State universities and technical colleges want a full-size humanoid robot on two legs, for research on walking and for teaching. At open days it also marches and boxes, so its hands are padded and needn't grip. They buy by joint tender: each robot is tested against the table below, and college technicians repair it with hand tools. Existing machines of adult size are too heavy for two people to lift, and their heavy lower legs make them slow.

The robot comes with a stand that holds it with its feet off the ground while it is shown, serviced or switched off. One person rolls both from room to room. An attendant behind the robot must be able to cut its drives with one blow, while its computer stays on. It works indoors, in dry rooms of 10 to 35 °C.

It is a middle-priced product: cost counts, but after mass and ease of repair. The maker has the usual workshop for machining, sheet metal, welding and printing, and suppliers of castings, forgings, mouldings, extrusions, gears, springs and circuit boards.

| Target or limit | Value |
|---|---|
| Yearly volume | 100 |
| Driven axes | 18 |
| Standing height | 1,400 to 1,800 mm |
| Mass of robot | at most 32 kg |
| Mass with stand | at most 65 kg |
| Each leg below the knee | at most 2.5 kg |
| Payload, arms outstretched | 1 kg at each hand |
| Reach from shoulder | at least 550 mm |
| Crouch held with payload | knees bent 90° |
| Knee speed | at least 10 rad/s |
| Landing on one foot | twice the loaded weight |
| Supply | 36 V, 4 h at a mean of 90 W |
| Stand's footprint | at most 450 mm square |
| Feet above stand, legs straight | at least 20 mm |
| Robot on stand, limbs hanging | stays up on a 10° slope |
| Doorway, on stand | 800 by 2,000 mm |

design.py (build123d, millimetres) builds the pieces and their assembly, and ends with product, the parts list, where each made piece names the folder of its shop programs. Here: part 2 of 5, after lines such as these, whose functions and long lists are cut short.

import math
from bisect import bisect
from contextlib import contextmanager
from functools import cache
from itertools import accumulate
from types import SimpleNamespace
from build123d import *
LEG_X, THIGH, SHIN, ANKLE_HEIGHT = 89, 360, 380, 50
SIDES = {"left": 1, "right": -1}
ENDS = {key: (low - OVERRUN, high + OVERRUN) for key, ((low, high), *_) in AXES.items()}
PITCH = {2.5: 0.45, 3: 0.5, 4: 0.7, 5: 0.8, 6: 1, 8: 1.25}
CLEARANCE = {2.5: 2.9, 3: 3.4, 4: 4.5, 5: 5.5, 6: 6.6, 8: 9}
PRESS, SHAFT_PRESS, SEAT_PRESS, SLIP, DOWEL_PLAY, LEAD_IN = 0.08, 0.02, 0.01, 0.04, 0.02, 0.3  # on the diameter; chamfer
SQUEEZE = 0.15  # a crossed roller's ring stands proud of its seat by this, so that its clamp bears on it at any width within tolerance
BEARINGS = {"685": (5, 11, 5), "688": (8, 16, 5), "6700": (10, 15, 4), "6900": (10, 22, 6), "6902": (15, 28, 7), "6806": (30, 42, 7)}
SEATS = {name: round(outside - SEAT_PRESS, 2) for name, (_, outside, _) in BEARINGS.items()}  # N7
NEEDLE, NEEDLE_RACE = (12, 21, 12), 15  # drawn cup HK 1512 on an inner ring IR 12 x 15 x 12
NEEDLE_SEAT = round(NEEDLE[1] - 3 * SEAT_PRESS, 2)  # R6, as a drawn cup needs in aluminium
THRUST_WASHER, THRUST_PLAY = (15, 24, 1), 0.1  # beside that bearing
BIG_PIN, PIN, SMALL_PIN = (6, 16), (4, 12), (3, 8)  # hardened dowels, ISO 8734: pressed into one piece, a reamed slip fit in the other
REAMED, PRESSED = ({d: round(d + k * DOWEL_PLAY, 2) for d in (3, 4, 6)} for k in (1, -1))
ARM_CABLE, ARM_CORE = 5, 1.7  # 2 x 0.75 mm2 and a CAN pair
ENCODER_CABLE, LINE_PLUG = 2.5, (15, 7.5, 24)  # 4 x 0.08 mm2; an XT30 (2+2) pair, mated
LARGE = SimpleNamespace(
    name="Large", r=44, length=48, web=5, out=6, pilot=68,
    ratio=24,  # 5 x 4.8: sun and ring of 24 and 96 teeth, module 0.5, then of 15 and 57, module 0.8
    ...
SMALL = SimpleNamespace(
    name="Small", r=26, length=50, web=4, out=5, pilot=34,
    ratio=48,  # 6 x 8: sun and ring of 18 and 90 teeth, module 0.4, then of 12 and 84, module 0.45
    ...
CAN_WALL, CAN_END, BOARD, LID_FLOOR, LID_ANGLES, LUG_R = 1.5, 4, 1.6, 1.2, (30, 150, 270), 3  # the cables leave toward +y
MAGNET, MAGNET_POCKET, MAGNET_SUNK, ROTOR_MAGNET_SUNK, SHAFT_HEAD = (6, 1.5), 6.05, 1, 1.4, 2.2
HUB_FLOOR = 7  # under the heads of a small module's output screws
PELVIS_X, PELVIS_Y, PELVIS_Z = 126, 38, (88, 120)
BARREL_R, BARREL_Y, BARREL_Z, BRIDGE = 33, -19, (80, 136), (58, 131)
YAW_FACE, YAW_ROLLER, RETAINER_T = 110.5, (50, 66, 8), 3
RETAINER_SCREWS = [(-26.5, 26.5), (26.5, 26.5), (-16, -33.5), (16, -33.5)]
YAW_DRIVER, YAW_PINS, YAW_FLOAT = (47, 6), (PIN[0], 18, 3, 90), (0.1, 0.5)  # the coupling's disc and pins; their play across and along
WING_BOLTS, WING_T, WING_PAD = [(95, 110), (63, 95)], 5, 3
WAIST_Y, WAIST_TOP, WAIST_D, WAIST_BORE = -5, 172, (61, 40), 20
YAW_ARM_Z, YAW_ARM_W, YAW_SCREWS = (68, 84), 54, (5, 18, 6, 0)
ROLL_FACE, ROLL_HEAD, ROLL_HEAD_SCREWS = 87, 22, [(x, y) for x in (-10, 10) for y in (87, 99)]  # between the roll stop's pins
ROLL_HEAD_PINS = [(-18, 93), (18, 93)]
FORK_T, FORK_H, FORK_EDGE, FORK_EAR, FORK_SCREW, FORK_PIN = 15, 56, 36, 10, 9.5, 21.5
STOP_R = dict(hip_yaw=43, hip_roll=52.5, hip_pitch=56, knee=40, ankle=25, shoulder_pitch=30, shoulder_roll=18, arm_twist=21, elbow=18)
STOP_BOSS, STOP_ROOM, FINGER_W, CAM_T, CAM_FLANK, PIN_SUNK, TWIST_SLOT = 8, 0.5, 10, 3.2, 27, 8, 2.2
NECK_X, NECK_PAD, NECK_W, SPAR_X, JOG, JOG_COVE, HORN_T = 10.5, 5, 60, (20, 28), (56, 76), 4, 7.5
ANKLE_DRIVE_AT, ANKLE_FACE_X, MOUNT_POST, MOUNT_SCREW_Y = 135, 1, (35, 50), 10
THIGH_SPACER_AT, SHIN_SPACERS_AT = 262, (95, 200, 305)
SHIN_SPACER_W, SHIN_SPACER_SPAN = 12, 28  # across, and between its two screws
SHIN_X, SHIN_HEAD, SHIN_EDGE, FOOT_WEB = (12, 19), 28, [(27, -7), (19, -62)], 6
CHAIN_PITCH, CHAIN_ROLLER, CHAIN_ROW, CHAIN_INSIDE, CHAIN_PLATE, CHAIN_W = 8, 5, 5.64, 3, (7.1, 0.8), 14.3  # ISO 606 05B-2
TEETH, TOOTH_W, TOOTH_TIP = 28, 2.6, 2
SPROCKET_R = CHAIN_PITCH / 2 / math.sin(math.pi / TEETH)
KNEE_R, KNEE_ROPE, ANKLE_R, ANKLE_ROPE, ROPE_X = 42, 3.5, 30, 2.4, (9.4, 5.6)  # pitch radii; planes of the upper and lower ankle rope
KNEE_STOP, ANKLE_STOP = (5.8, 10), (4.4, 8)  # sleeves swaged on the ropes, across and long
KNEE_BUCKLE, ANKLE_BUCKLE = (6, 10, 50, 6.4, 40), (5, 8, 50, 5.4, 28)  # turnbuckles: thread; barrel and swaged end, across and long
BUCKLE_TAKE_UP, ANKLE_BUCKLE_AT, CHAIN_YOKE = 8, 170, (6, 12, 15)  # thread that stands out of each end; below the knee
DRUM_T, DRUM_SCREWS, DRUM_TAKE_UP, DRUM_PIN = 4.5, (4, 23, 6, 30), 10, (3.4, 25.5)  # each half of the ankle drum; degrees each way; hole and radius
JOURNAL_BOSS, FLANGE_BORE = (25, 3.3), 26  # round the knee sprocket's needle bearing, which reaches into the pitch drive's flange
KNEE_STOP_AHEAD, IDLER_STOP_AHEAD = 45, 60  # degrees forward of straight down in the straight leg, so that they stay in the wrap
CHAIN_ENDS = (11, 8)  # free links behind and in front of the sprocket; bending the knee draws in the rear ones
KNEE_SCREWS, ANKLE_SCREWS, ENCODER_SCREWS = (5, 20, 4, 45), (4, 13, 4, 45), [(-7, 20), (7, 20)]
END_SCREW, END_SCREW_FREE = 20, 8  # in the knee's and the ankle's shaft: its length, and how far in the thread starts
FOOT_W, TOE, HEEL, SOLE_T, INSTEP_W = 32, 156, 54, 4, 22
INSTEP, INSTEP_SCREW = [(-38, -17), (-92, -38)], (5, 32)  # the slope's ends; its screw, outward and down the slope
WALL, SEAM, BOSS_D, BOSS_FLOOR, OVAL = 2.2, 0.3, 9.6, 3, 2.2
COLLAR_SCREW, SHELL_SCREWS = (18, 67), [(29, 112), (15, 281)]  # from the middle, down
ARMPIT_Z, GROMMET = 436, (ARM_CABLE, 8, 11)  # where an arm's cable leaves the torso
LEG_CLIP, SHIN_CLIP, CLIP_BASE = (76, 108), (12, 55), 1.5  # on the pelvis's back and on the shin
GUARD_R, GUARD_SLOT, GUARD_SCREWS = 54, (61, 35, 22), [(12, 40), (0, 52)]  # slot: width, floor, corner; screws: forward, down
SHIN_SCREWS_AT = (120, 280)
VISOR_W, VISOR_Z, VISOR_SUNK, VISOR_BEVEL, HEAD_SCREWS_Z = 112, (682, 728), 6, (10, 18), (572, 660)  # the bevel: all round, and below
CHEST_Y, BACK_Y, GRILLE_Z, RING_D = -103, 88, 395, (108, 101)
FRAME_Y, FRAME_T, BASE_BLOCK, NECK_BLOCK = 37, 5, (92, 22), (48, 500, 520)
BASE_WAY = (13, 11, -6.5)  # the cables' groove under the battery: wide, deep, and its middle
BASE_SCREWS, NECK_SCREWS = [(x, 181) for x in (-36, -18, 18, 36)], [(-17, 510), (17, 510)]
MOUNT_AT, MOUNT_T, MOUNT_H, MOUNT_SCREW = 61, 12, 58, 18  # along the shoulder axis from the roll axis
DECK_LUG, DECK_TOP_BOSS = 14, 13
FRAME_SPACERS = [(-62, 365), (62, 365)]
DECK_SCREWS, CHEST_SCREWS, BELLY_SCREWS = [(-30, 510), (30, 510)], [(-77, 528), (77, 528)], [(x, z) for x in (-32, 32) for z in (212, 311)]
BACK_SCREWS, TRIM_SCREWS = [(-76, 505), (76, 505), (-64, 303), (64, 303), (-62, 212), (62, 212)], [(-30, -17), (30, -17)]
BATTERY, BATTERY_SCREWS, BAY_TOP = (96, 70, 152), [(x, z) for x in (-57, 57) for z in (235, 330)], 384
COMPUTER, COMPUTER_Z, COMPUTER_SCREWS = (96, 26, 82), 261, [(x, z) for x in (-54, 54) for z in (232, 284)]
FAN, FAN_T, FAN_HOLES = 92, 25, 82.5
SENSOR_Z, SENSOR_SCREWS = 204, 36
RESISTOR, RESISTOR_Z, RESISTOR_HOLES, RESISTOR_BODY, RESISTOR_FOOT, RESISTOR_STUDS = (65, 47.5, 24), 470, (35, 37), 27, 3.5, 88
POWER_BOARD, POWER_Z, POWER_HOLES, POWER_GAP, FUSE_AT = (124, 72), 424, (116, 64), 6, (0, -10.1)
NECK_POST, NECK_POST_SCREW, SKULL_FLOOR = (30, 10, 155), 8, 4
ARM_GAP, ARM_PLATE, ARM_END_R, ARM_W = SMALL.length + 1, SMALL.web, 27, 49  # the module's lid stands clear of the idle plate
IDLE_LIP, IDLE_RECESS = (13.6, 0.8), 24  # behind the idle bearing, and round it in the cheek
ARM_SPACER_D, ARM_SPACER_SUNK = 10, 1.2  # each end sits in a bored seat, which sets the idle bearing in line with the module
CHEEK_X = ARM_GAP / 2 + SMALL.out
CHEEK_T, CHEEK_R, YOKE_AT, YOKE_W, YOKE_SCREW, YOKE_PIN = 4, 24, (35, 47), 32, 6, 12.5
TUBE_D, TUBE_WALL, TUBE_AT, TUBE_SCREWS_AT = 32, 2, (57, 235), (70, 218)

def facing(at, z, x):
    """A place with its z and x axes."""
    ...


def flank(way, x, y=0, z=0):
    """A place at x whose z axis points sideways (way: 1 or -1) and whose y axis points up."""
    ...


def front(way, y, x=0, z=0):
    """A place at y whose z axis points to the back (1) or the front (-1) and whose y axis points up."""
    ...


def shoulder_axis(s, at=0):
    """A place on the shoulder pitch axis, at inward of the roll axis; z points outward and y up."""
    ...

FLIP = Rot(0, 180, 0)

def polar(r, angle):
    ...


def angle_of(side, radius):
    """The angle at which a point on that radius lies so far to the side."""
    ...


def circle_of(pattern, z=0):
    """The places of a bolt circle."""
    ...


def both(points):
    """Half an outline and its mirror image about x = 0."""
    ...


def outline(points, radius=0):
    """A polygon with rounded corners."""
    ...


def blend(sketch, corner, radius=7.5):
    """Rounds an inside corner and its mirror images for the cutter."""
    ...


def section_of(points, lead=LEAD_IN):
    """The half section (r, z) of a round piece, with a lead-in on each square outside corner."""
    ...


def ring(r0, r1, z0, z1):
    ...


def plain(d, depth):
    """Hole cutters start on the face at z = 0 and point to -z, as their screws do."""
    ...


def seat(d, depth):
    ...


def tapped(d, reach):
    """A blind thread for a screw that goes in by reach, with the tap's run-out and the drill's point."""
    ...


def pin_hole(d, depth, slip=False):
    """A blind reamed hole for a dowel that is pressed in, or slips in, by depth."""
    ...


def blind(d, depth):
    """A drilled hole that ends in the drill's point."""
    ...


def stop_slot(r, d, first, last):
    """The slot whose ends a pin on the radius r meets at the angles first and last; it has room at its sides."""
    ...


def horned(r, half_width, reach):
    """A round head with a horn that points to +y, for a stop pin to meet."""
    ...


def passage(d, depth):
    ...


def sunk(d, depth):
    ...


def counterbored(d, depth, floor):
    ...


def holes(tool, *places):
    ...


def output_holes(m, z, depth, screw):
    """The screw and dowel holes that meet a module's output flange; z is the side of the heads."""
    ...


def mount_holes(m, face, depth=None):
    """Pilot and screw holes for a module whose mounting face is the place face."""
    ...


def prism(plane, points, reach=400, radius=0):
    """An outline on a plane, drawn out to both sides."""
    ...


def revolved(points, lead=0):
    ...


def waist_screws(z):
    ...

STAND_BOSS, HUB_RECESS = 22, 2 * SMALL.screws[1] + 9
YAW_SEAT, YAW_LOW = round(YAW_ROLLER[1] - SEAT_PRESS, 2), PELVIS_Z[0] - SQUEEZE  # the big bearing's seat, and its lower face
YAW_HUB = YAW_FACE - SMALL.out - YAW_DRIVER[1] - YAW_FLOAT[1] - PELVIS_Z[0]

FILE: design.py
def make_left_wing():
    """The plate on the pelvis's front, with its slanting rib and two bolts; z points to the front."""
    (x0, y0), (x1, y1) = WING_BOLTS
    with BuildPart() as p:
        extrude(outline([(35, BARREL_Z[0]), (70, BARREL_Z[0]), (117, 101), (108, BRIDGE[1]), (35, BRIDGE[1])], 6), WING_T)
        with BuildSketch(), Locations(((x0 + x1) / 2, (y0 + y1) / 2)):
            SlotCenterToCenter(math.hypot(x0 - x1, y0 - y1), 25, rotation=math.degrees(math.atan2(y0 - y1, x0 - x1)))
        extrude(amount=WING_T + WING_PAD + 1)
        holes(plain(14, 1), *(Pos(x, y, WING_T + WING_PAD + 1) for x, y in WING_BOLTS))
        holes(passage(5, 10), *(Pos(x, y, 10) for x, y in WING_BOLTS))
    return p.part


def make_right_wing():
    with BuildPart() as p:
        add(mirror(make_left_wing(), Plane.YZ, mode=Mode.PRIVATE))
    return p.part


def make_yaw_retainer():
    """Squeezes the big bearing's outer ring."""
    with BuildPart() as p:
        with BuildSketch():
            RectangleRounded(2 * (PELVIS_X - LEG_X), 2 * PELVIS_Y - 1, 12)
            Circle(YAW_ROLLER[1] / 2 - 2, mode=Mode.SUBTRACT)
            add(stop_slot(STOP_R["hip_yaw"], STOP_BOSS, *(90 + end for end in ENDS["hip_yaw"])), mode=Mode.SUBTRACT)
        extrude(amount=RETAINER_T)
        holes(sunk(3, RETAINER_T), *(Pos(x, y, RETAINER_T) for x, y in RETAINER_SCREWS))
    return p.part


def make_yaw_driver():
    """On the yaw module's flange (z = 0). Its three pins turn the hub and float in it, so that only the big bearing locates the leg"""
    d, thick = YAW_DRIVER
    with BuildPart() as p:
        revolve(section_of(ring(0, d / 2, 0, thick)), Axis.Z)
        output_holes(SMALL, Pos(0, 0, thick), thick, passage(4, thick))
        holes(plain(PRESSED[PIN[0]], thick), *circle_of(YAW_PINS, thick))
    return p.part


def make_yaw_hub():
    """Down through the big bearing, whose inner ring the yaw arm squeezes against its shoulder"""
    shank, shoulder, bore = (YAW_ROLLER[0] + SEAT_PRESS) / 2, YAW_HUB - YAW_ROLLER[2] + SQUEEZE, HUB_RECESS / 2
    with BuildPart() as p:
        revolve(section_of([(bore, 0), (shank + 2, 0), (shank + 2, shoulder), (shank, shoulder), (shank, YAW_HUB), (bore, YAW_HUB)]), Axis.Z)
        holes(plain(PIN[0] + YAW_FLOAT[0], YAW_HUB), *circle_of(YAW_PINS, YAW_HUB))
        holes(plain(5, YAW_HUB), *circle_of(YAW_SCREWS, YAW_HUB))
    return p.part


def make_waist_collar():
    low, (foot, stem), bore = BARREL_Z[1], (d / 2 for d in WAIST_D), WAIST_BORE / 2
    pilot = bore + 1.5 - SLIP / 2
    with BuildPart() as p:
        revolve(section_of([(bore, low - 2), (pilot, low - 2), (pilot, low), (foot, low), (foot, low + 6), (foot - 3, low + 9), (stem, low + 9),
                            (stem, WAIST_TOP), (pilot, WAIST_TOP), (pilot, WAIST_TOP + 2), (bore, WAIST_TOP + 2)]), Axis.Z)
        holes(passage(5, WAIST_TOP - low), *waist_screws(WAIST_TOP))
    return p.part


# ======== Hip links

ROLL_FRONT = ROLL_FACE - LARGE.web
FORK_BACK_Y = ROLL_FACE - LARGE.out
PITCH_FACE = NECK_X + LARGE.web + LARGE.out
PIN_R, PIN_IN = BIG_PIN[0] / 2, BIG_PIN[1] / 2
# Rolled out, the cheek's ear meets the outer of two pins in the roll mount; rolled in, the fork's finger meets the inner one.
ROLL_PIN_ANGLE = ENDS["hip_roll"][1] + angle_of(FORK_H / 2 + PIN_R, STOP_R["hip_roll"])
ROLL_PINS = [Pos(*polar(STOP_R["hip_roll"], a), LARGE.web) for a in (ROLL_PIN_ANGLE, 180 - ROLL_PIN_ANGLE)]
FINGER_ANGLE = 180 - ROLL_PIN_ANGLE - ENDS["hip_roll"][0] + angle_of(FINGER_W / 2 + PIN_R, STOP_R["hip_roll"])
# Swung back, the thigh plate's neck meets a pin in the cheek; swung forward, its horn does. The angle counts back from straight down.
PITCH_PIN_ANGLE = angle_of(NECK_W / 2 + PIN_R, STOP_R["hip_pitch"]) - ENDS["hip_pitch"][0]
PITCH_PIN = polar(STOP_R["hip_pitch"], PITCH_PIN_ANGLE - 90)
HIP_HORN = polar(STOP_R["hip_pitch"], PITCH_PIN_ANGLE + ENDS["hip_pitch"][1])[1] - PIN_R


def make_yaw_arm():
    (low, top), tail = YAW_ARM_Z, ROLL_FRONT + ROLL_HEAD + 2
    with BuildPart() as p:
        with BuildSketch(Plane.XY.offset(low)):
            Circle(YAW_ARM_W / 2)
            add(outline(both([(YAW_ARM_W / 2, 0), (YAW_ARM_W / 2, tail - 4), (YAW_ARM_W / 2 - 4, tail)])))
        extrude(amount=top - low)
        add(Pos(0, 0, YAW_LOW) * plain(YAW_ARM_W, 5))
        add(Pos(0, STOP_R["hip_yaw"], YAW_LOW - 0.35) * plain(STOP_BOSS, 5))
        add(Pos(0, 0, PELVIS_Z[0] + 2) * plain(HUB_RECESS - SLIP, 3))
        with BuildSketch(Plane.XY.offset(top)), Locations((0, 64.5)):
            RectangleRounded(40, 29, 6)
        extrude(amount=-13, mode=Mode.SUBTRACT)
        with Locations(*((s * YAW_ARM_W / 2, 0, low) for s in (-1, 1))):  # rebates that clear the pitch drive, rolled out to the stop
            Box(6, 3 * tail, 5, mode=Mode.SUBTRACT)
        holes(plain(18, 30), Pos(0, 0, low) * FLIP)
        holes(sunk(5, PELVIS_Z[0] - low), *(Pos(0, 0, low) * FLIP * at for at in circle_of(YAW_SCREWS)))
        holes(counterbored(5, top - low, 10), *(Pos(x, y, top) for x, y in ROLL_HEAD_SCREWS))
        holes(plain(REAMED[PIN[0]], top - low), *(Pos(x, y, top) for x, y in ROLL_HEAD_PINS))
    return p.part


def roll_head(spots):
    return [facing((x, YAW_ARM_Z[0], ROLL_FACE - y), (0, 1, 0), (1, 0, 0)) for x, y in spots]


def make_roll_mount():
    """Hangs from the yaw arm and holds the roll module, whose mounting face is z = 0."""
    m, top = LARGE, YAW_ARM_Z[0]
    with BuildPart() as p:
        with BuildSketch(Plane.XY.offset(m.web)) as plan:
            Circle(m.r + 4)
            add(outline(both([(0, 0), (41, 24), (YAW_ARM_W / 2, 48), (YAW_ARM_W / 2, top)])))
            blend(plan, (YAW_ARM_W / 2, 48))
        extrude(amount=-ROLL_HEAD)
        holes(plain(2 * m.r + 0.4, ROLL_HEAD - m.web), Pos())  # a cup as deep as the head, whose wall carries the leg's bending round the module
        mount_holes(m, Pos())
        holes(tapped(5, 10), *roll_head(ROLL_HEAD_SCREWS))
        holes(pin_hole(PIN[0], PIN[1] / 2), *roll_head(ROLL_HEAD_PINS))
        holes(pin_hole(BIG_PIN[0], PIN_IN), *ROLL_PINS)
    return p.part


def fork_edge(apart):
    return [flank(1, FORK_EDGE, y, FORK_T / 2) for y in (-apart, apart)]


def make_fork_back():
    """On the roll module's flange (z = 0); the cheek is dowelled and screwed to its +x edge. Each side uses one of the two fingers."""
    r = FORK_H / 2
    with BuildPart() as p:
        with BuildSketch() as plan:
            Circle(r)
            Rectangle(FORK_EDGE, FORK_H, align=(Align.MIN, Align.CENTER))
            for angle in (FINGER_ANGLE, -FINGER_ANGLE):
                with Locations(Rot(0, 0, angle)):
                    RectangleRounded(STOP_R["hip_roll"] + PIN_R, FINGER_W, 2, align=(Align.MIN, Align.CENTER))
            fillet(plan.vertices().filter_by(lambda v: v.X < -1 and abs(v.Y) > 1 and math.hypot(v.X, v.Y) < r + 0.1), 7.5)
        extrude(amount=FORK_T)
        output_holes(LARGE, Pos(0, 0, FORK_T), FORK_T, counterbored(5, FORK_T, LARGE.web))
        holes(plain(20, FORK_T), Pos(0, 0, FORK_T))
        holes(tapped(6, 10), *fork_edge(FORK_SCREW))
        holes(pin_hole(BIG_PIN[0], PIN_IN), *fork_edge(FORK_PIN))
    return p.part


def make_fork_cheek():
    """Holds the pitch module, whose mounting face is z = 0; x points to the back."""
    m, ear, step = LARGE, PITCH_FACE - FORK_EDGE, FORK_BACK_Y - FORK_T
    with BuildPart() as p:
        with BuildSketch(Plane.XY.offset(m.web)) as plan:
            Circle(m.r)
            add(outline([(14, -41.5), (52, -FORK_H / 2), (FORK_BACK_Y, -FORK_H / 2), (FORK_BACK_Y, FORK_H / 2), (52, FORK_H / 2), (14, 41.5)]))
            blend(plan, (52, FORK_H / 2))
        extrude(amount=ear - FORK_EAR - m.web)
        with BuildSketch():
            Circle(m.r + 1)
            with Locations((40, 0)):
                Rectangle(100, 100, align=(Align.MAX, Align.CENTER))
        extrude(amount=-40, mode=Mode.SUBTRACT)
        with Locations((step, 0, ear)):  # the step that bears on the fork's back
            Box(30, 80, 30, align=(Align.MIN, Align.CENTER, Align.MIN), mode=Mode.SUBTRACT)
        with BuildSketch(Plane.XY.offset(m.web)), Locations((55.5, 0)):
            RectangleRounded(13, 26, 5.5)
        extrude(amount=-24, mode=Mode.SUBTRACT)
        mount_holes(m, Pos())
        holes(passage(6, FORK_EAR), *(Pos(step + FORK_T / 2, y, ear) for y in (-FORK_SCREW, FORK_SCREW)))
        holes(plain(REAMED[BIG_PIN[0]], FORK_EAR), *(Pos(step + FORK_T / 2, y, ear) for y in (-FORK_PIN, FORK_PIN)))
        holes(pin_hole(BIG_PIN[0], PIN_IN), *(Pos(PITCH_PIN[0], k * PITCH_PIN[1], m.web) for k in (-1, 1)))  # each side uses the lower one
    return p.part


# ======== Thigh

MOUNT_PINS, MOUNT_PIN_OUT = [(0, k * sum(MOUNT_POST) / 2) for k in (-1, 1)], 4.5  # dowels, which set the two plates' bearings in line; how far they stand out
MOUNT_SCREWS = [(y, z) for y in (-MOUNT_SCREW_Y, MOUNT_SCREW_Y) for _, z in MOUNT_PINS]
MOUNT_ENDS = [k * SPAR_X[0] - ANKLE_FACE_X for k in (-1, 1)]
# Folded, the shin plates' rear edges meet a pin in each thigh plate; straightened, their horns do. The angle counts back from straight up.
SHIN_NORMAL = Vector(SHIN_EDGE[0][1] - SHIN_EDGE[1][1], SHIN_EDGE[1][0] - SHIN_EDGE[0][0]).normalized()
KNEE_PIN_ANGLE = 180 - ENDS["knee"][1] - angle_of(SHIN_NORMAL.Y, 1) - angle_of(SHIN_NORMAL.dot(Vector(SHIN_EDGE[0])) + PIN_R, STOP_R["knee"])
KNEE_PIN = polar(STOP_R["knee"], 90 - KNEE_PIN_ANGLE)
KNEE_HORN = polar(STOP_R["knee"], KNEE_PIN_ANGLE + ENDS["knee"][0])[1] - PIN_R


def bearing_seat(name, inner_face):
    """A ball bearing's seat from a plate's inner face, with a lip that meets only its outer ring."""
    _, outside, width = BEARINGS[name]
    holes(seat(SEATS[name], width), inner_face * FLIP)
    holes(plain(outside - 3, width + 4), inner_face * FLIP)


def thigh_plate(head_r, pad=0):
    """Close in between the hip drums, set out below them; z counts outward from NECK_X. With pad, the neck is thicker inward and both its steps are coved."""
    (spar, face), (high, low), half = (x - NECK_X for x in SPAR_X), JOG, NECK_W / 2
    with BuildPart() as p:
        with BuildSketch(Plane.XY.offset(-pad)):
            Circle(head_r)
            add(outline(both([polar(head_r, 0 if pad else -19), (half, 6 - high), (half, -low), (35, -104), (35, -150), (21, -290), (21, -THIGH)])))
            with Locations((0, -THIGH)):
                Circle(21)
        extrude(amount=face + pad)
        with BuildSketch(Plane.YZ) as side:
            add(outline([(50, -pad), (-low, -pad), (-low, spar), (-400, spar), (-400, face), (-high, face), (-high, LARGE.web), (50, LARGE.web)]))
            for corner in [(high, LARGE.web), (low, spar)] if pad else []:
                blend(side, corner, JOG_COVE)
        extrude(amount=50, both=True, mode=Mode.INTERSECT)
        with BuildSketch(Plane.XY.offset(face)):
            add(outline(both([(23, -189), (16, -THIGH_SPACER_AT + 11)]), 6))
            add(outline(both([(9, -274), (12, 48 - THIGH)]), 5.5))
        extrude(amount=-face, mode=Mode.SUBTRACT)
        bearing_seat("6902", Pos(0, -THIGH, spar))
        holes(sunk(5, face - spar), Pos(0, -THIGH_SPACER_AT, face), *(Pos(y, z - ANKLE_DRIVE_AT, face) for y, z in MOUNT_SCREWS))
        holes(plain(3, face + pad), *(Pos(k * y, -d, face) for y, d in [COLLAR_SCREW, *SHELL_SCREWS] for k in (-1, 1)))
        holes(plain(PRESSED[BIG_PIN[0]], face - spar), *(Pos(k * KNEE_PIN[0], KNEE_PIN[1] - THIGH, face) for k in (-1, 1)))  # each side uses the rear one
    return p.part


def make_outer_thigh_plate():
    """Carries the whole leg from the hip pitch flange, and the outer bearings of the knee sprocket and the ankle drum."""
    inside, thick = FLIP * Pos(0, 0, NECK_PAD), LARGE.web + NECK_PAD
    with BuildPart() as p:
        add(thigh_plate(NECK_W / 2, NECK_PAD))
        extrude(Pos(0, 0, LARGE.web) * horned(NECK_W / 2, HIP_HORN, STOP_R["hip_pitch"] + PIN_R), -HORN_T)
        output_holes(LARGE, inside, thick, sunk(5, thick))
        add(Pos(0, 0, LARGE.web) * FLIP * plain(*JOURNAL_BOSS))
        holes(seat(NEEDLE_SEAT, NEEDLE[2]), inside)
        holes(plain(NEEDLE[1] - 3, thick + JOURNAL_BOSS[1]), inside)
        bearing_seat("6806", Pos(0, -ANKLE_DRIVE_AT, SPAR_X[0] - NECK_X))
        holes(pin_hole(PIN[0], MOUNT_PIN_OUT + 0.5, slip=True), *(Pos(y, z - ANKLE_DRIVE_AT, SPAR_X[0] - NECK_X) * FLIP for y, z in MOUNT_PINS))
        holes(plain(DRUM_PIN[0], 10), Pos(0, -ANKLE_DRIVE_AT - DRUM_PIN[1], SPAR_X[1] - NECK_X))  # a pin through it holds the drum ring while the rope is tensioned
        holes(plain(3, 10), *(Pos(x, y - THIGH, SPAR_X[1] - NECK_X) for x, y in ENCODER_SCREWS))
    return p.part


def make_inner_thigh_plate():
    with BuildPart() as p:
        add(thigh_plate(LARGE.r))
        mount_holes(LARGE, Pos(0, 0, LARGE.web) * FLIP)
        holes(plain(2 * SMALL.r + 2, 10), Pos(0, -ANKLE_DRIVE_AT, SPAR_X[1] - NECK_X))
        holes(plain(REAMED[PIN[0]], 10), *(Pos(y, z - ANKLE_DRIVE_AT, SPAR_X[1] - NECK_X) for y, z in MOUNT_PINS))
    return p.part


def make_ankle_mount():
    """Joins the thigh plates and holds the ankle module, whose mounting face is z = 0. Each dowel hole is reamed right through, and serves both plates."""
    (near, far), (low, top) = MOUNT_POST, MOUNT_ENDS
    with BuildPart() as p:
        with BuildSketch(Plane.XY.offset(low)) as plan:
            add(outline(both([(16, -far), (16, 2 - near), (27.5, -12), (27.5, 12), (16, near - 2), (16, far)])))
            blend(plan, (16, near - 2))
        extrude(amount=top - low)
        for z, align in ((0, Align.MAX), (SMALL.web, Align.MIN)):
            with Locations((0, 0, z)):
                Box(60, 2 * near, 30, align=(Align.CENTER, Align.CENTER, align), mode=Mode.SUBTRACT)
        mount_holes(SMALL, Pos())
        holes(tapped(5, 8), *(Pos(x, y, top) for x, y in MOUNT_SCREWS), *(Pos(x, y, low) * FLIP for x, y in MOUNT_SCREWS))
        holes(plain(PRESSED[PIN[0]], top - low), *(Pos(x, y, top) for x, y in MOUNT_PINS))
    return p.part


def spacer(d, gap, screw, sunk_by=0):
    length = gap + 2 * sunk_by
    with BuildPart() as p:
        revolve(section_of(ring(0, d / 2, 0, length)), Axis.Z)
        holes(tapped(screw, 8 + sunk_by), Pos(0, 0, length), FLIP)
    return p.part


def make_thigh_spacer(): return spacer(14, 2 * SPAR_X[0], 5)
def make_arm_spacer(): return spacer(ARM_SPACER_D, ARM_GAP, 4, ARM_SPACER_SUNK)


SPROCKET_FACE, THRUST_LAND = LARGE.out - NECK_X - LARGE.web, NECK_X - NECK_PAD - THRUST_PLAY - THRUST_WASHER[2]


def make_knee_sprocket():
    """Two rows of teeth for ISO 606 05B-2 chain; z = 0 is the leg's middle.
    Its journal runs in a needle bearing in the outer thigh plate, so that the chain pulls between two bearings and on both plates;
    a thrust washer keeps it off that plate when the leg is bent sideways."""
    tip, hub, seat_r = SPROCKET_R + TOOTH_TIP, SPROCKET_R - 4.5, CHAIN_ROLLER / 2 + 0.05
    far, near = (CHAIN_ROW + TOOTH_W) / 2, (CHAIN_ROW - TOOTH_W) / 2
    journal, shoulder, start = (NEEDLE[0] - SLIP) / 2, NEEDLE_RACE / 2 - 0.2, NECK_X - NECK_PAD
    end = start + NEEDLE[2]
    with BuildPart() as p:
        revolve(section_of([
            (0, SPROCKET_FACE), (27, SPROCKET_FACE), (27, -far), (tip, -far), (tip, -near), (hub, -near), (hub, near), (tip, near), (tip, far),
            (THRUST_WASHER[1] / 2, far), (THRUST_WASHER[1] / 2, THRUST_LAND), (shoulder, THRUST_LAND), (shoulder, start), (journal, start), (journal, end - 2 * LEAD_IN), (journal - 2 * LEAD_IN, end), (0, end),
        ], 0), Axis.Z)
        x, y = polar(seat_r, 115)
        with BuildSketch() as gaps:
            with BuildLine(mode=Mode.PRIVATE) as gap:
                ThreePointArc((x, y), (-seat_r, 0), (x, -y))
                Polyline((x, -y), Vector(x, -y) + polar(4, -25), Vector(x, y) + polar(4, 25), (x, y))
            with PolarLocations(SPROCKET_R, TEETH):
                add(Face(gap.wire()))
        extrude(amount=far, both=True, mode=Mode.SUBTRACT)
        output_holes(LARGE, Pos(0, 0, far), far - SPROCKET_FACE, counterbored(5, far - SPROCKET_FACE, LARGE.web))
    return p.part


def rope_groove(pitch_r, rope, z):
    """A round-bottomed groove of 0.54 rope diameters' radius."""
    r = 0.54 * rope
    with BuildSketch(Plane.XZ, mode=Mode.PRIVATE) as groove, Locations((pitch_r - rope / 2 + 5, z)):
        SlotOverall(10, 2 * r)
    revolve(groove.sketch, Axis.Z, mode=Mode.SUBTRACT)


def stop_notches(pitch_r, stop, *angles):
    """Notches across a pulley's rim, in which the sleeves on the ropes lie; angles count from straight down."""
    d, length = stop
    with BuildSketch(mode=Mode.PRIVATE) as notches, Locations(*(Rot(0, 0, a) * Pos(0, d / 2 + 2 - pitch_r) for a in angles)):
        RectangleRounded(length + 0.2, 12, 1.6, align=(Align.CENTER, Align.MAX))
    extrude(notches.sketch, 20, both=True, mode=Mode.SUBTRACT)


ANKLE_RIM, DRUM_FACE = ANKLE_R + ANKLE_ROPE, ANKLE_FACE_X + SMALL.out
DRUM_SPLIT, DRUM_JOURNAL = DRUM_FACE + DRUM_T, BEARINGS["6806"][0] - SLIP
DRUM_ROPES = [(DRUM_SPLIT + k * DRUM_T / 2, 90 * k) for k in (-1, 1)]  # on the drum and on its ring: the groove's plane, and the angle of the rope's stop


def drum_groove(z, angle):
    rope_groove(ANKLE_R, ANKLE_ROPE, z)
    stop_notches(ANKLE_R, ANKLE_STOP, angle)


def make_ankle_drum():
    """Runs between the module's bearing and one in the outer thigh plate, in which its journal floats. It takes one end of the rope, and its ring the other."""
    floor, end = DRUM_FACE + HUB_FLOOR, SPAR_X[0] + BEARINGS["6806"][2]
    with BuildPart() as p:
        revolve(section_of([
            (0, DRUM_FACE), (ANKLE_RIM, DRUM_FACE), (ANKLE_RIM, DRUM_SPLIT), (DRUM_JOURNAL / 2, DRUM_SPLIT), (DRUM_JOURNAL / 2, end), (HUB_RECESS / 2, end), (HUB_RECESS / 2, floor), (0, floor),
        ]), Axis.Z)
        drum_groove(*DRUM_ROPES[0])
        output_holes(SMALL, Pos(0, 0, floor), HUB_FLOOR, passage(4, HUB_FLOOR))
        holes(plain(DRUM_SCREWS[0], DRUM_T), *circle_of(DRUM_SCREWS, DRUM_SPLIT))
    return p.part


def make_drum_ring():
    """The drum's second half. A pin through the thigh plate holds it while the drive winds the rope to its tension;
    then a spanner between the plates tightens six screws, which clamp it to the drum with 2.5 times the peak torque"""
    d, r, count, first = DRUM_SCREWS
    with BuildPart() as p:
        revolve(section_of(ring(BEARINGS["6806"][0] / 2 + SLIP, ANKLE_RIM, DRUM_SPLIT, DRUM_SPLIT + DRUM_T)), Axis.Z)
        drum_groove(*DRUM_ROPES[1])
        with BuildSketch(Plane.XY.offset(DRUM_SPLIT)):
            with BuildLine(mode=Mode.PRIVATE) as middle:
                CenterArc((0, 0), r, first - DRUM_TAKE_UP, 2 * DRUM_TAKE_UP)
            with PolarLocations(0, count):
                SlotArc(middle.line.edge(), CLEARANCE[d])
        extrude(amount=DRUM_T, mode=Mode.SUBTRACT)
        holes(plain(DRUM_PIN[0], DRUM_T), Pos(*polar(DRUM_PIN[1], first + 210), DRUM_SPLIT + DRUM_T))
    return p.part


# ======== Shin and foot

SHIM = 0.5
IDLER_X, IDLER_HOLES = SHIN_X[0] - SHIM - BEARINGS["6902"][2], [(9, 21.5, 3, first) for first in (10, 50)]
SHIN_TIES_AT = [d + k * SHIN_SPACER_SPAN / 2 for d in SHIN_SPACERS_AT for k in (-1, 1)]

def make_shin_spacer():
    """A cross block. Two screws hold it to each plate, so that the plates can't turn on it when the hip twists the leg"""
    gap, spots = 2 * SHIN_X[0], [Pos(0, k * SHIN_SPACER_SPAN / 2) for k in (-1, 1)]
    with BuildPart() as p:
        with BuildSketch():
            SlotCenterToCenter(SHIN_SPACER_SPAN, SHIN_SPACER_W, rotation=90)
        extrude(amount=gap)
        holes(plain(5 - PITCH[5], gap), *(at * FLIP for at in spots))
        holes(tapped(5, 9), *(at * end for at in spots for end in (Pos(0, 0, gap), FLIP)))
    return p.part


def make_shin_plate():
    """z counts outward from the inner face"""
    thick = SHIN_X[1] - SHIN_X[0]
    with BuildPart() as p:
        with BuildSketch():
            add(horned(SHIN_HEAD, KNEE_HORN, STOP_R["knee"] + PIN_R))
            add(outline(both([(0, 0), *SHIN_EDGE, (15, 50 - SHIN), (16, -SHIN)])))
            with Locations((0, -SHIN)):
                Circle(16)
        extrude(amount=thick)
        add(Pos(0, 0, SPAR_X[0] - SHIN_X[0]) * plain(19, 2))  # bears on the knee bearing's inner ring
        stations = sorted([GUARD_SCREWS[1][1], *SHIN_TIES_AT, *SHIN_SCREWS_AT, SHIN - STOP_R["ankle"] - 2])
        with BuildSketch():
            for a, b in zip(stations, stations[1:]):
                if b - a > 40:
                    with Locations((0, -(a + b) / 2)):
                        SlotOverall(b - a - 16, 25 - (a + b) / 90, rotation=90)
        extrude(amount=thick, mode=Mode.SUBTRACT)
        holes(seat(BEARINGS["6902"][0], 10), FLIP)
        bearing_seat("6900", Pos(0, -SHIN, 0))
        holes(plain(PRESSED[BIG_PIN[0]], thick), Pos(0, STOP_R["ankle"] - SHIN, thick))  # the inner plate has the ankle's stop pin
        holes(sunk(5, thick), *circle_of(KNEE_SCREWS, thick))
        holes(sunk(5, thick), *(Pos(0, -d, thick) for d in SHIN_TIES_AT))
        taps = [*((0, -d) for d in SHIN_SCREWS_AT), *sorted({(k * y, -d) for y, d in GUARD_SCREWS for k in (-1, 1)}), *((x, y - SHIN) for x, y in ENCODER_SCREWS)]
        holes(plain(3, thick), *(Pos(x, y, thick) for x, y in taps))
    return p.part


def make_knee_pulley():
    bore, rim = BEARINGS["6902"][0] / 2, KNEE_R + KNEE_ROPE
    with BuildPart() as p:
        revolve(section_of([(bore, -SHIN_X[0]), (26, -SHIN_X[0]), (26, -3), (rim, -3), (rim, 3), (9.5, 3), (9.5, IDLER_X), (bore, IDLER_X)]), Axis.Z)
        rope_groove(KNEE_R, KNEE_ROPE, 0)
        stop_notches(KNEE_R, KNEE_STOP, -KNEE_STOP_AHEAD)
        holes(plain(5, 20), *circle_of(KNEE_SCREWS, 3))
        holes(plain(11, 20), *circle_of((11, 18, 4, 0), 3))
    return p.part


def make_knee_idler():
    """Turns freely on the knee shaft and hands the ankle's ropes from the thigh to the shin."""
    r, top = SEATS["6902"] / 2, IDLER_X + BEARINGS["6902"][2]
    with BuildPart() as p:
        revolve(section_of([(r - 1.5, IDLER_X - 1), (ANKLE_RIM, IDLER_X - 1), (ANKLE_RIM, top), (r, top), (r, IDLER_X), (r - 1.5, IDLER_X)], 0.2), Axis.Z)
        for x in ROPE_X:
            rope_groove(ANKLE_R, ANKLE_ROPE, x)
        stop_notches(ANKLE_R, ANKLE_STOP, 180, -IDLER_STOP_AHEAD, IDLER_STOP_AHEAD)  # each leg uses one of the lower two
        holes(plain(9, 10), *(at for pattern in IDLER_HOLES for at in circle_of(pattern, top)))
    return p.part


def joint_shaft(bearing, reach, screw):
    """Clamped with the inner rings and what lies between them; its thread starts deep inside, so that the end screw has a length to stretch.
    The encoder magnet sits in its head, so its steel is not magnetic."""
    bore = BEARINGS[bearing][0] / 2
    end, pocket = reach + SHAFT_HEAD, MAGNET_POCKET / 2
    with BuildPart() as p:
        revolve(section_of([(0, 0.3 - reach), (bore - 0.01, 0.3 - reach), (bore - 0.01, reach), (1.27 * bore, reach), (1.27 * bore, end), (pocket, end), (pocket, end - MAGNET_SUNK), (0, end - MAGNET_SUNK)]), Axis.Z)
        for tool in (blind(CLEARANCE[screw], END_SCREW_FREE), tapped(screw, END_SCREW - 1)):
            holes(tool, Pos(0, 0, 0.3 - reach) * FLIP)
    return p.part


KNEE_REACH, ANKLE_REACH = SPAR_X[0] + BEARINGS["6902"][2], SHIN_X[0] + BEARINGS["6900"][2]


def make_knee_shaft(): return joint_shaft("6902", KNEE_REACH, 6)
def make_ankle_shaft(): return joint_shaft("6900", ANKLE_REACH, 4)


HUB_RIM = STOP_R["ankle"] + PIN_R


def ankle_hub(pulley):
    """A disc between the foot's web and an ankle bearing, with the pulley's rim or the stop's."""
    bore, web, face = BEARINGS["6900"][0] / 2, FOOT_WEB / 2, INSTEP_W / 2
    edge = [(ANKLE_RIM, web), (ANKLE_RIM, 2 * ROPE_X[1] - web), (19, 2 * ROPE_X[1] - web), (19, face)] if pulley else [(HUB_RIM, web), (HUB_RIM, face)]
    return section_of([(bore, web), *edge, (6.7, face), (6.7, SHIN_X[0]), (bore, SHIN_X[0])])


def make_ankle_pulley():
    with BuildPart() as p:
        revolve(ankle_hub(True), Axis.Z)
        rope_groove(ANKLE_R, ANKLE_ROPE, ROPE_X[1])
        stop_notches(ANKLE_R, ANKLE_STOP, 0)
        holes(plain(4, 10), *circle_of(ANKLE_SCREWS, INSTEP_W / 2))
    return p.part


def make_ankle_hub():
    """The pin in the inner shin plate stops at the ends of its notch"""
    with BuildPart() as p:
        revolve(ankle_hub(False), Axis.Z)
        extrude(stop_slot(STOP_R["ankle"], BIG_PIN[0], *(90 + end for end in ENDS["ankle"])), SHIN_X[0], mode=Mode.SUBTRACT)
        holes(sunk(4, 10), *circle_of(ANKLE_SCREWS, INSTEP_W / 2))
    return p.part


BLADE = SOLE_T - ANKLE_HEIGHT
SOLE_SPAN = (12 - TOE, HEEL - 4)
DOWN_INSTEP = (Vector(INSTEP[1]) - Vector(INSTEP[0])).normalized()
INSTEP_NORMAL = Vector(DOWN_INSTEP.Y, -DOWN_INSTEP.X)


def instep_screw(s):
    aside_by, down = INSTEP_SCREW
    return facing(Vector(INSTEP[0]) + DOWN_INSTEP * down + (0, 0, s * aside_by), INSTEP_NORMAL, DOWN_INSTEP)


def make_foot():
    """The blade with its instep, and the web that the ankle hubs clamp; x points to the back."""
    blade = [(-TOE, BLADE + 4), (SOLE_SPAN[0], BLADE), (SOLE_SPAN[1], BLADE), (HEEL, BLADE + 4), (HEEL, BLADE + 8), (30, -36), (-60, -36), (8 - TOE, BLADE + 6), (1 - TOE, BLADE + 8)]
    with BuildPart() as p:
        with BuildSketch():
            add(outline(blade))
        extrude(amount=FOOT_W / 2, both=True)
        with BuildSketch():
            add(outline([(-92, BLADE + 2), (HEEL - 6, BLADE + 2), (HEEL, BLADE + 4), (HEEL, BLADE + 8), (36, -23), (27, -21), (-27, -17), *INSTEP]))
            Circle(ANKLE_RIM + ANKLE_STOP[0], mode=Mode.SUBTRACT)  # room to slip the rope and its stop over the pulley's rim
        extrude(amount=INSTEP_W / 2, both=True)
        with BuildSketch():
            Circle(19)
            add(outline([(-16, 10), (-38, -17), (-38, -40), (36, -40), (36, -23), (16, 10)]))
        extrude(amount=FOOT_WEB / 2, both=True)
        holes(plain(BEARINGS["6900"][0], 10), Pos(0, 0, 5))
        holes(passage(4, 10), *circle_of(ANKLE_SCREWS, 5))
        holes(tapped(4, 6), *map(instep_screw, SIDES.values()))  # each side uses the outer one
    return p.part


def make_sole():
    with BuildPart() as p:
        with BuildSketch():
            RectangleRounded(FOOT_W, SOLE_SPAN[1] - SOLE_SPAN[0], 3)
        extrude(amount=SOLE_T)
    return p.part


# ======== Tendons and joint encoders, bought. Chain and ropes run unguarded at the hip and in the knee's slot.

def rope_along(path, d):
    return Solid.sweep(Face(Wire.make_circle(d / 2, Plane(path @ 0, z_dir=path % 0))), path)


def turnbuckle(size, start, toward, on_chain=False):
    """A barrel between two lock nuts and two threaded ends, which are swaged on the rope; on a chain, the first is the stud of its yoke. start is the barrel's middle, or the yoke."""
    d, barrel, length, swage, grip = size
    nut, end = length / 2 + 0.5 * d, length / 2 + 0.5 * d + BUCKLE_TAKE_UP
    stud = [(barrel / 2, length / 2), (0.9 * d, length / 2), (0.9 * d, nut), (d / 2, nut), (d / 2, end)]
    swaged = [*stud, (swage / 2, end), (swage / 2, end + grip), (0, end + grip)]
    first = [*stud[:-1], (d / 2, end + 1), (0, end + 1)] if on_chain else swaged
    body = revolved([*((r, -z) for r, z in reversed(first)), *swaged])
    return Location(Plane(start, z_dir=Vector(toward) - Vector(start))) * Pos(0, 0, end * on_chain) * body


def make_rope_stop(pitch_r, rope, stop):
    """A sleeve, straight down on its pulley."""
    d, length = stop
    with BuildPart() as p:
        with BuildSketch(Plane.XZ), Locations((pitch_r, 0)):
            Circle(d / 2)
            Circle(rope / 2 + 0.1, mode=Mode.SUBTRACT)
        revolve(axis=Axis.Z, revolution_arc=-180)
        with Locations((0, -pitch_r)):
            Box(length, 2 * d, 2 * d, mode=Mode.INTERSECT)
    return p.part


def make_knee_tendon():
    """Duplex chain over the sprocket; each end is yoked to a turnbuckle on the rope that goes round the knee pulley."""
    behind, ahead = CHAIN_ENDS
    pins = [(SPROCKET_R, -k * CHAIN_PITCH) for k in range(behind, 0, -1)] + [polar(SPROCKET_R, 360 * k / TEETH) for k in range(TEETH // 2 + 1)] + [(-SPROCKET_R, -k * CHAIN_PITCH) for k in range(1, ahead + 1)]
    ends, knee, runs = (pins[0], pins[-1]), Vector(0, -THIGH), []
    for x, y in ends:
        start = Vector(x, y + 1 - CHAIN_YOKE[1])
        to_start = start - knee
        runs.append((start, knee + polar(KNEE_R, math.degrees(math.atan2(to_start.Y, x) - math.copysign(math.acos(KNEE_R / to_start.length), x)))))
    with BuildLine() as path:
        Line(*runs[0])
        ThreePointArc(runs[0][1], knee - (0, KNEE_R), runs[1][1])
        Line(*runs[1][::-1])
    plates = [[], []]
    for k, (a, b) in enumerate(zip(pins, pins[1:])):
        plates[k % 2].append(Pos((a[0] + b[0]) / 2, (a[1] + b[1]) / 2) * Rot(0, 0, math.degrees(math.atan2(b[1] - a[1], b[0] - a[0]))) * SlotCenterToCenter(CHAIN_PITCH, CHAIN_PLATE[0] - k % 2 * 0.6).face())
    with BuildPart() as p:
        add(rope_along(path.wire(), KNEE_ROPE - 0.04))
        add([turnbuckle(KNEE_BUCKLE, *run, on_chain=True) for run in runs])
        t, near, far = CHAIN_PLATE[1], (CHAIN_ROW - CHAIN_INSIDE) / 2, (CHAIN_ROW + CHAIN_INSIDE) / 2
        layers = [(0, -far - t, t), (0, far, t), (0, -near, t), (0, near - t, t), (1, -far - 2 * t, t), (1, far + t, t), (1, t - near, 2 * (near - t))]
        add([Solid.extrude(Pos(0, 0, z) * plate, (0, 0, thick)) for kind, z, thick in layers for plate in plates[kind]] + [Pos(x, y, CHAIN_W / 2) * plain(CHAIN_ROLLER - 0.1, CHAIN_W) for x, y in pins])
        with Locations(*((x, y + 1) for x, y in ends)):
            Box(*CHAIN_YOKE, align=(Align.CENTER, Align.MAX, Align.CENTER))
    return p.part


def make_upper_ankle_tendon():
    """Its runs are too short for turnbuckles beside their 105 mm of travel: each end goes half a turn round its own half of the drum, to a stop."""
    span, runs = THIGH - ANKLE_DRIVE_AT, []
    for k, (plane, _) in zip((1, -1), DRUM_ROPES):
        z, (x, y) = plane - ROPE_X[0], polar(ANKLE_R, 180 + angle_of(ANKLE_STOP[1] / 2, ANKLE_R))
        runs += [Edge.make_spline([(k * ANKLE_R, -span, 0), (k * ANKLE_R, 0, z)], tangents=[(0, 1, 0)] * 2), Edge.make_three_point_arc((k * ANKLE_R, 0, z), (0, ANKLE_R, z), (k * x, y, z))]
    with BuildPart() as p:
        add(rope_along(Wire([*runs, Edge.make_three_point_arc((ANKLE_R, -span), (0, -span - ANKLE_R), (-ANKLE_R, -span))]), ANKLE_ROPE - 0.04))
    return p.part


def make_lower_ankle_tendon():
    with BuildLine() as path:
        Line((ANKLE_R, 0), (ANKLE_R, -SHIN))
        ThreePointArc((ANKLE_R, -SHIN), (0, -SHIN - ANKLE_R), (-ANKLE_R, -SHIN))
        Line((-ANKLE_R, -SHIN), (-ANKLE_R, 0))
        ThreePointArc((-ANKLE_R, 0), (0, ANKLE_R), (ANKLE_R, 0))
    with BuildPart() as p:
        add(rope_along(path.wire(), ANKLE_ROPE - 0.04))
        add([turnbuckle(ANKLE_BUCKLE, (x, -ANKLE_BUCKLE_AT), (x, -SHIN)) for x in (-ANKLE_R, ANKLE_R)])
    return p.part


ENCODER_T, ENCODER_EAR = 4.2, 2


def make_joint_encoder():
    with BuildPart() as p:
        Cylinder(12, ENCODER_T, align=(Align.CENTER, Align.CENTER, Align.MIN))
        extrude(outline(both([(10.5, 0), (10.5, ENCODER_SCREWS[0][1] + 3.5)]), 3), ENCODER_EAR)
        holes(plain(21, 2.8), FLIP)
        holes(passage(3, ENCODER_EAR), *(Pos(x, y, ENCODER_EAR) for x, y in ENCODER_SCREWS))
    return p.part


# ======== Torso frame

BASE_TOP = WAIST_TOP + BASE_BLOCK[1]
SHOULDER_FACE = MOUNT_AT + SMALL.web
SHOULDER_SCREWS = [(p.X, p.Z) for s in (-1, 1) for k in (-1, 1) for p in [(shoulder_axis(s, MOUNT_AT + MOUNT_T / 2) * Pos(0, k * MOUNT_SCREW)).position]]
FAN_SCREWS = [(i * FAN_HOLES / 2, GRILLE_Z + k * FAN_HOLES / 2) for i in (-1, 1) for k in (-1, 1)]
POWER_SCREWS = [(i * POWER_HOLES[0] / 2, POWER_Z + k * POWER_HOLES[1] / 2) for i in (-1, 1) for k in (-1, 1)]
SENSOR_SPOTS = [(k * SENSOR_SCREWS / 2, SENSOR_Z) for k in (-1, 1)]
RESISTOR_SCREWS = [(i * RESISTOR_HOLES[0] / 2, RESISTOR_Z + k * RESISTOR_HOLES[1] / 2) for i in (-1, 1) for k in (-1, 1)]
TRIM_PLACES = [Pos(x, y, WAIST_TOP) * FLIP for x, y in TRIM_SCREWS]
FRAME_SCREWS = BASE_SCREWS + NECK_SCREWS + SHOULDER_SCREWS + FRAME_SPACERS
# The shoulder base's cam hangs down with the arm. Swung forward it meets a pin straight over the axis, swung back one behind it.
CAM_HALF_ANGLE = 180 - ENDS["shoulder_pitch"][1]


def shoulder_pins(s):
    return [Pos(*polar(STOP_R["shoulder_pitch"], 90 - s * a), SMALL.web) for a in (0, 180 + ENDS["shoulder_pitch"][0] - CAM_HALF_ANGLE)]


def make_base_block():
    waist, (width, depth, middle) = Pos(0, WAIST_Y, BASE_TOP), BASE_WAY
    with BuildPart() as p:
        with BuildSketch(Plane.XY.offset(WAIST_TOP)):
            RectangleRounded(BASE_BLOCK[0], 2 * FRAME_Y, 3)
        extrude(amount=BASE_BLOCK[1])
        with BuildSketch(Plane.XY.offset(BASE_TOP)):  # way for a leg's cable and a yaw drive's, side by side
            with Locations((0, middle)):
                Rectangle(100, width)
            with Locations((-31, 12), (31, 12)):
                RectangleRounded(22, 18, 4)
        extrude(amount=-depth, mode=Mode.SUBTRACT)
        with BuildSketch(Plane.XY.offset(BASE_TOP)), Locations((0, middle)):  # where they bend down into the collar
            RectangleRounded(40, width, 4)
        extrude(amount=-BASE_BLOCK[1], mode=Mode.SUBTRACT)
        holes(plain(WAIST_BORE, BASE_BLOCK[1]), waist)
        holes(plain(WAIST_BORE + 3, 2.5), Pos(0, WAIST_Y, WAIST_TOP) * FLIP)
        with BuildSketch(Plane.XY.offset(BASE_TOP)), Locations((0, middle)):  # for the heads of the waist's screws
            RectangleRounded(44, 34, 4)
        extrude(amount=10 - BASE_BLOCK[1], mode=Mode.SUBTRACT)
        holes(passage(5, BASE_BLOCK[1]), *(waist * at for at in waist_screws(0)))
        holes(tapped(4, 7), *(front(way, way * FRAME_Y, x, z) for way in (-1, 1) for x, z in BASE_SCREWS))
        holes(tapped(3, 5), *TRIM_PLACES)
    return p.part


def frame_plate(windows, taps, clear=()):
    edge = both([(44, WAIST_TOP + 3), (70, 204), (70, 402), (141, 462), (126, 514), (98, 534), (72, 534), (60, NECK_BLOCK[2])])
    with BuildPart() as p:
        with BuildSketch():
            add(outline(edge, 5))
            for window in [*windows, *(outline([(s * x, z) for x, z in [(70, 424), (122, 468), (112, 492), (70, 488)]], 5) for s in (-1, 1))]:
                add(window, mode=Mode.SUBTRACT)
            for d, spots in [(CLEARANCE[4], FRAME_SCREWS), (CLEARANCE[3], clear), *taps.items()]:
                with Locations(*spots):
                    if spots:
                        Circle(d / 2, mode=Mode.SUBTRACT)
        extrude(amount=FRAME_T)
    return p.part


def window(w, low, top):
    return outline(both([(w, low), (w, top)]), 3)


FRONT_TAPS = {3: CHEST_SCREWS + COMPUTER_SCREWS + SENSOR_SPOTS, 4: FAN_SCREWS + RESISTOR_SCREWS, 5: DECK_SCREWS}
REAR_TAPS = {3: BACK_SCREWS + POWER_SCREWS, 4: BATTERY_SCREWS}


def make_front_plate():
    """Above the fan it is solid, as the brake resistor's heat sink."""
    fan = Pos(0, GRILLE_Z) * Circle(FAN / 2 - 2)
    return frame_plate([fan, window(46, 221, 302), window(52, 320, 344)], FRONT_TAPS, BELLY_SCREWS)


def make_rear_plate():
    return frame_plate([window(BATTERY[0] / 2 + 2, BASE_TOP - 2, BAY_TOP), window(51, 396, 450), window(56, 463, 498)], REAR_TAPS)


def make_frame_spacer(): return spacer(10, 2 * FRAME_Y, 4)


def make_shoulder_mount():
    """Between the frame plates, square to the shoulder axis; the module's mounting face is z = 0."""
    middle = SMALL.web - MOUNT_T / 2
    with BuildPart() as p:
        with BuildSketch(Plane.XY.offset(SMALL.web)):
            RectangleRounded(2 * FRAME_Y, MOUNT_H, 3)
        extrude(amount=-MOUNT_T)
        holes(plain(2 * SMALL.r + 0.4, MOUNT_T), Pos())
        mount_holes(SMALL, Pos())
        holes(tapped(4, 7), *(flank(s, s * FRAME_Y, k * MOUNT_SCREW, middle) for s in (-1, 1) for k in (-1, 1)))
        with Locations((0, MOUNT_H / 2, SMALL.web)):  # lug for the deck's screw
            Box(20, DECK_LUG, MOUNT_T, align=(Align.CENTER, Align.MIN, Align.MAX))
        fillet(p.edges().filter_by(Axis.Z).filter_by(lambda e: abs(e.center().X) < 11 and abs(e.center().Y - MOUNT_H / 2) < 0.01), 5.5)
        holes(tapped(4, 7), facing((0, MOUNT_H / 2 + DECK_LUG, middle), (0, 1, 0), (1, 0, 0)))
        holes(pin_hole(PIN[0], PIN_SUNK), *shoulder_pins(1), shoulder_pins(-1)[1])
    return p.part


def make_neck_block():
    w, low, top = NECK_BLOCK
    with BuildPart() as p:
        with BuildSketch(Plane.XY.offset(low)):
            RectangleRounded(w, 2 * FRAME_Y, 3)
            with GridLocations(0, 34, 1, 2):
                RectangleRounded(38, 16, 5.5, mode=Mode.SUBTRACT)
        extrude(amount=top - low)
        holes(counterbored(5, top - low, 10), *(Pos(k * NECK_POST_SCREW, 0, low) * FLIP for k in (-1, 1)))
        holes(tapped(4, 7), *(front(way, way * FRAME_Y, x, z) for way in (-1, 1) for x, z in NECK_SCREWS))
    return p.part


def make_neck_post():
    w, thick, height = NECK_POST
    low = NECK_BLOCK[2]
    with BuildPart() as p:
        with BuildSketch(Plane.XY.offset(-thick / 2)):
            add(outline(both([(w / 2, low), (w / 2, low + 25), (8, low + height)]), 2))
            with Locations((0, sum(HEAD_SCREWS_Z) / 2)):
                SlotOverall(66, 10, rotation=90, mode=Mode.SUBTRACT)
        extrude(amount=thick)
        holes(passage(4, thick), *(Pos(0, z, thick / 2) for z in HEAD_SCREWS_Z))
        holes(tapped(5, 10), *(facing((k * NECK_POST_SCREW, low, 0), (0, -1, 0), (1, 0, 0)) for k in (-1, 1)))
    return p.part


def make_power_board():
    with BuildPart() as p:
        with BuildSketch():
            RectangleRounded(*POWER_BOARD, 3)
            with GridLocations(*POWER_HOLES, 2, 2):
                Circle(3.2 / 2, mode=Mode.SUBTRACT)
            with Locations(FUSE_AT):
                Circle(2.4 / 2, mode=Mode.SUBTRACT)  # the fuse holder's peg
        extrude(amount=BOARD)
    return p.part


# ======== Electrical units, bought; z = 0 is the face of the frame plate that holds them

LUG_T = 3


def boxed(size, centre, sunk_by, lugs, screw):
    """A case with screw lugs."""
    w, depth, height = size
    with BuildPart() as p:
        with BuildSketch(Plane.XY.offset(-sunk_by)), Locations((0, centre)):
            RectangleRounded(w, height, 3)
        extrude(amount=depth)
        with BuildSketch():
            for x, y in lugs:
                with Locations((x - math.copysign(5, x), y)):
                    RectangleRounded(20, 11, 3)
        extrude(amount=LUG_T)
        holes(passage(screw, LUG_T), *(Pos(x, y, LUG_T) for x, y in lugs))
    return p.part


def make_battery(): return boxed(BATTERY, BASE_TOP + BATTERY[2] / 2, BATTERY[1] - LUG_T, BATTERY_SCREWS, 4)
def make_computer(): return boxed(COMPUTER, COMPUTER_Z, 0, COMPUTER_SCREWS, 3)
def make_inertial_sensor(): return boxed((26, 12, 24), SENSOR_Z, 0, SENSOR_SPOTS, 3)


def make_brake_resistor():
    """A wire-wound resistor in an aluminium case, with a stud at each end and a thermostat on its back."""
    length, width, height = RESISTOR
    with BuildPart() as p:
        with Locations((0, RESISTOR_Z)):
            Box(length, width, RESISTOR_FOOT, align=(Align.CENTER, Align.CENTER, Align.MIN))
            Box(length, RESISTOR_BODY, height, align=(Align.CENTER, Align.CENTER, Align.MIN))
            Cylinder(8, height + 7, align=(Align.CENTER, Align.CENTER, Align.MIN))
        add(flank(1, RESISTOR_STUDS / 2, RESISTOR_Z, height / 2) * plain(4, RESISTOR_STUDS))
        holes(passage(4, RESISTOR_FOOT), *(Pos(x, y, RESISTOR_FOOT) for x, y in RESISTOR_SCREWS))
    return p.part


def make_fan_frame():
    with BuildPart() as p:
        with BuildSketch():
            RectangleRounded(FAN, FAN, 5)
            Circle(FAN / 2 - 2, mode=Mode.SUBTRACT)
            with GridLocations(FAN_HOLES, FAN_HOLES, 2, 2):
                Circle(CLEARANCE[4] / 2, mode=Mode.SUBTRACT)
        extrude(amount=FAN_T)
        with BuildSketch():
            Circle(17)
            with PolarLocations(30, 4):
                Rectangle(30, 4)
        extrude(amount=3)
        Cylinder(4, 18, align=(Align.CENTER, Align.CENTER, Align.MIN))
    return p.part


def make_fan_wheel():
    with BuildPart() as p:
        add(revolved([(4.05, 4), (17, 4), (17, 23), (0, 23), (0, 18.1), (4.05, 18.1)]))
        for k in range(7):
            with Locations(Rot(0, 0, 360 * k / 7) * Pos(28.5, 0, 13.5) * Rot(35, 0, 0)):
                Box(27, 22, 1.2)
    return p.part


def make_stop_button():
    return revolved([(0, -36), (10.2, -36), (10.2, -12), (11, -12), (11, 0), (14.5, 0), (14.5, 6), (9, 6), (9, 11), (16, 11), (16, 16), (11, 20), (0, 21)])


def make_grommet():
    bore, groove, flange = (d / 2 for d in GROMMET)
    with BuildPart() as p:
        revolve(section_of([(bore, 1.5), (flange, 1.5), (flange, 0), (groove, 0), (groove, -WALL), (flange, -WALL), (flange, -WALL - 1.5), (bore, -WALL - 1.5)]), Axis.Z)
        Box(0.2, flange + 1, 12, align=(Align.CENTER, Align.MAX, Align.CENTER), mode=Mode.SUBTRACT)  # the slit by which it goes on its cable
    return p.part


def make_line_plug():
    """Both halves, mated, on a cable that runs along z."""
    with BuildPart() as p:
        with BuildSketch():
            RectangleRounded(*LINE_PLUG[:2], 1.5)
        extrude(amount=LINE_PLUG[2] / 2, both=True)
        holes(plain(ARM_CABLE + 0.2, LINE_PLUG[2]), Pos(0, 0, LINE_PLUG[2] / 2))
    return p.part


def make_network_socket():
    return revolved([(0, -22), (6, -22), (6, -10), (8, -10), (8, 0), (9.5, 0), (9.5, 3), (7, 3), (7, 10), (5.5, 10), (5.5, 2), (0, 2)])


def make_clip(d):
    """A self-adhesive clip for a cable that runs along y."""
    with BuildPart() as p:
        Box(d + 6, d + 6, CLIP_BASE, align=(Align.CENTER, Align.CENTER, Align.MIN))
        with BuildSketch(Plane.XZ), Locations((0, CLIP_BASE + d / 2 + 0.3)):
            Circle(d / 2 + 1.2)
            Circle(d / 2, mode=Mode.SUBTRACT)
            Rectangle(0.5 * d, d, align=(Align.CENTER, Align.MIN), mode=Mode.SUBTRACT)
        extrude(amount=d / 2 + 1, both=True)
    return p.part


def make_main_switch():
    with BuildPart() as p:
        Box(19, 12.7, 11, align=(Align.CENTER, Align.CENTER, Align.MAX))
        Box(7.8, 4.8, 17, align=(Align.CENTER, Align.CENTER, Align.MAX))
        Box(21, 15, 2, align=(Align.CENTER, Align.CENTER, Align.MIN))
        add(prism(Plane.XZ, [(-8, 2), (8, 2), (8, 5), (-8, 3)], 10))
    return p.part


def make_charge_socket():
    return revolved([(0, -13), (3.25, -13), (3.25, -8), (4, -8), (4, 0), (5, 0), (5, 2), (2.8, 2), (2.8, -7), (0, -7)])


# ======== Arms

def yoke_spots(apart, z):
    return [Pos(k * apart, sum(YOKE_AT) / 2, z) for k in (-1, 1)]


def cheek():
    """One side of the shoulder's or the elbow's fork; its tail points to +y, and z = 0 is its inner face."""
    with BuildPart() as p:
        with BuildSketch():
            Circle(CHEEK_R)
            add(outline(both([(0, 0), (CHEEK_R - 0.5, 4.5), (YOKE_W / 2, YOKE_AT[0]), (YOKE_W / 2, YOKE_AT[1])])))
        extrude(amount=CHEEK_T)
        holes(passage(4, CHEEK_T), *yoke_spots(YOKE_SCREW, CHEEK_T))
        holes(plain(REAMED[SMALL_PIN[0]], CHEEK_T), *yoke_spots(YOKE_PIN, CHEEK_T))
    return p.part


def make_drive_cheek():
    with BuildPart() as p:
        add(cheek())
        output_holes(SMALL, Pos(0, 0, CHEEK_T), CHEEK_T, passage(4, CHEEK_T))
    return p.part


def make_idle_cheek():
    """With the stub that floats in the idle plate's bearing, and the boss that stops at the ends of that plate's slot"""
    (bore, _, width), gap, sunk_by = BEARINGS["6700"], SMALL.out - SMALL.web, IDLE_LIP[1]
    with BuildPart() as p:
        add(cheek())
        holes(plain(IDLE_RECESS, sunk_by), FLIP)
        add(Pos(0, 0, sunk_by) * plain(bore - 0.02, sunk_by + width))
        add(Pos(0, STOP_R["elbow"]) * plain(STOP_BOSS, gap + width - 1))
    return p.part


YOKE_PIN_SUNK = SMALL_PIN[1] - CHEEK_T + 0.5


def yoke_side(s, apart):
    return [flank(s, s * CHEEK_X, k * apart, sum(YOKE_AT) / 2) for k in (-1, 1)]


def yoke_holes():
    for s in (-1, 1):
        holes(tapped(4, 8), *yoke_side(s, YOKE_SCREW))
        holes(pin_hole(SMALL_PIN[0], YOKE_PIN_SUNK), *yoke_side(s, YOKE_PIN))


SHOULDER_FLANGE = SHOULDER_FACE - SMALL.out


def make_shoulder_base():
    """The root of the shoulder fork, with the stop cam that turns inside the torso; z counts from the roll axis toward the torso."""
    r = (YOKE_W - 1) / 2
    lean = CAM_HALF_ANGLE - angle_of(r + PIN[0] / 2, STOP_R["shoulder_pitch"])
    root = Vector(polar(r, lean))
    with BuildPart() as p:
        with BuildSketch(Plane.XY.offset(YOKE_AT[1])):
            Circle(r)
            add(outline(both([(0, 0), (root.X, root.Y), tuple(root + polar(CAM_FLANK, lean - 90))[:2]])))
        extrude(amount=SHOULDER_FLANGE - YOKE_AT[1])
        with Locations((0, -YOKE_W / 2, SHOULDER_FLANGE - CAM_T)):
            Box(40, 40, 40, align=(Align.CENTER, Align.MAX, Align.MAX), mode=Mode.SUBTRACT)
        with BuildSketch(Plane.XY.offset(YOKE_AT[0])):
            Rectangle(2 * CHEEK_X, YOKE_W)
        extrude(amount=YOKE_AT[1] - YOKE_AT[0])
        floor = Pos(0, 0, SHOULDER_FLANGE - HUB_FLOOR) * FLIP
        holes(plain(HUB_RECESS, 30), floor * FLIP)
        output_holes(SMALL, floor, HUB_FLOOR, passage(4, HUB_FLOOR))
        yoke_holes()
    return p.part


SOCKET_R, SOCKET_SPIGOT, SOCKET_END = 35, TUBE_D / 2 - TUBE_WALL - 0.05, TUBE_AT[0] + 25
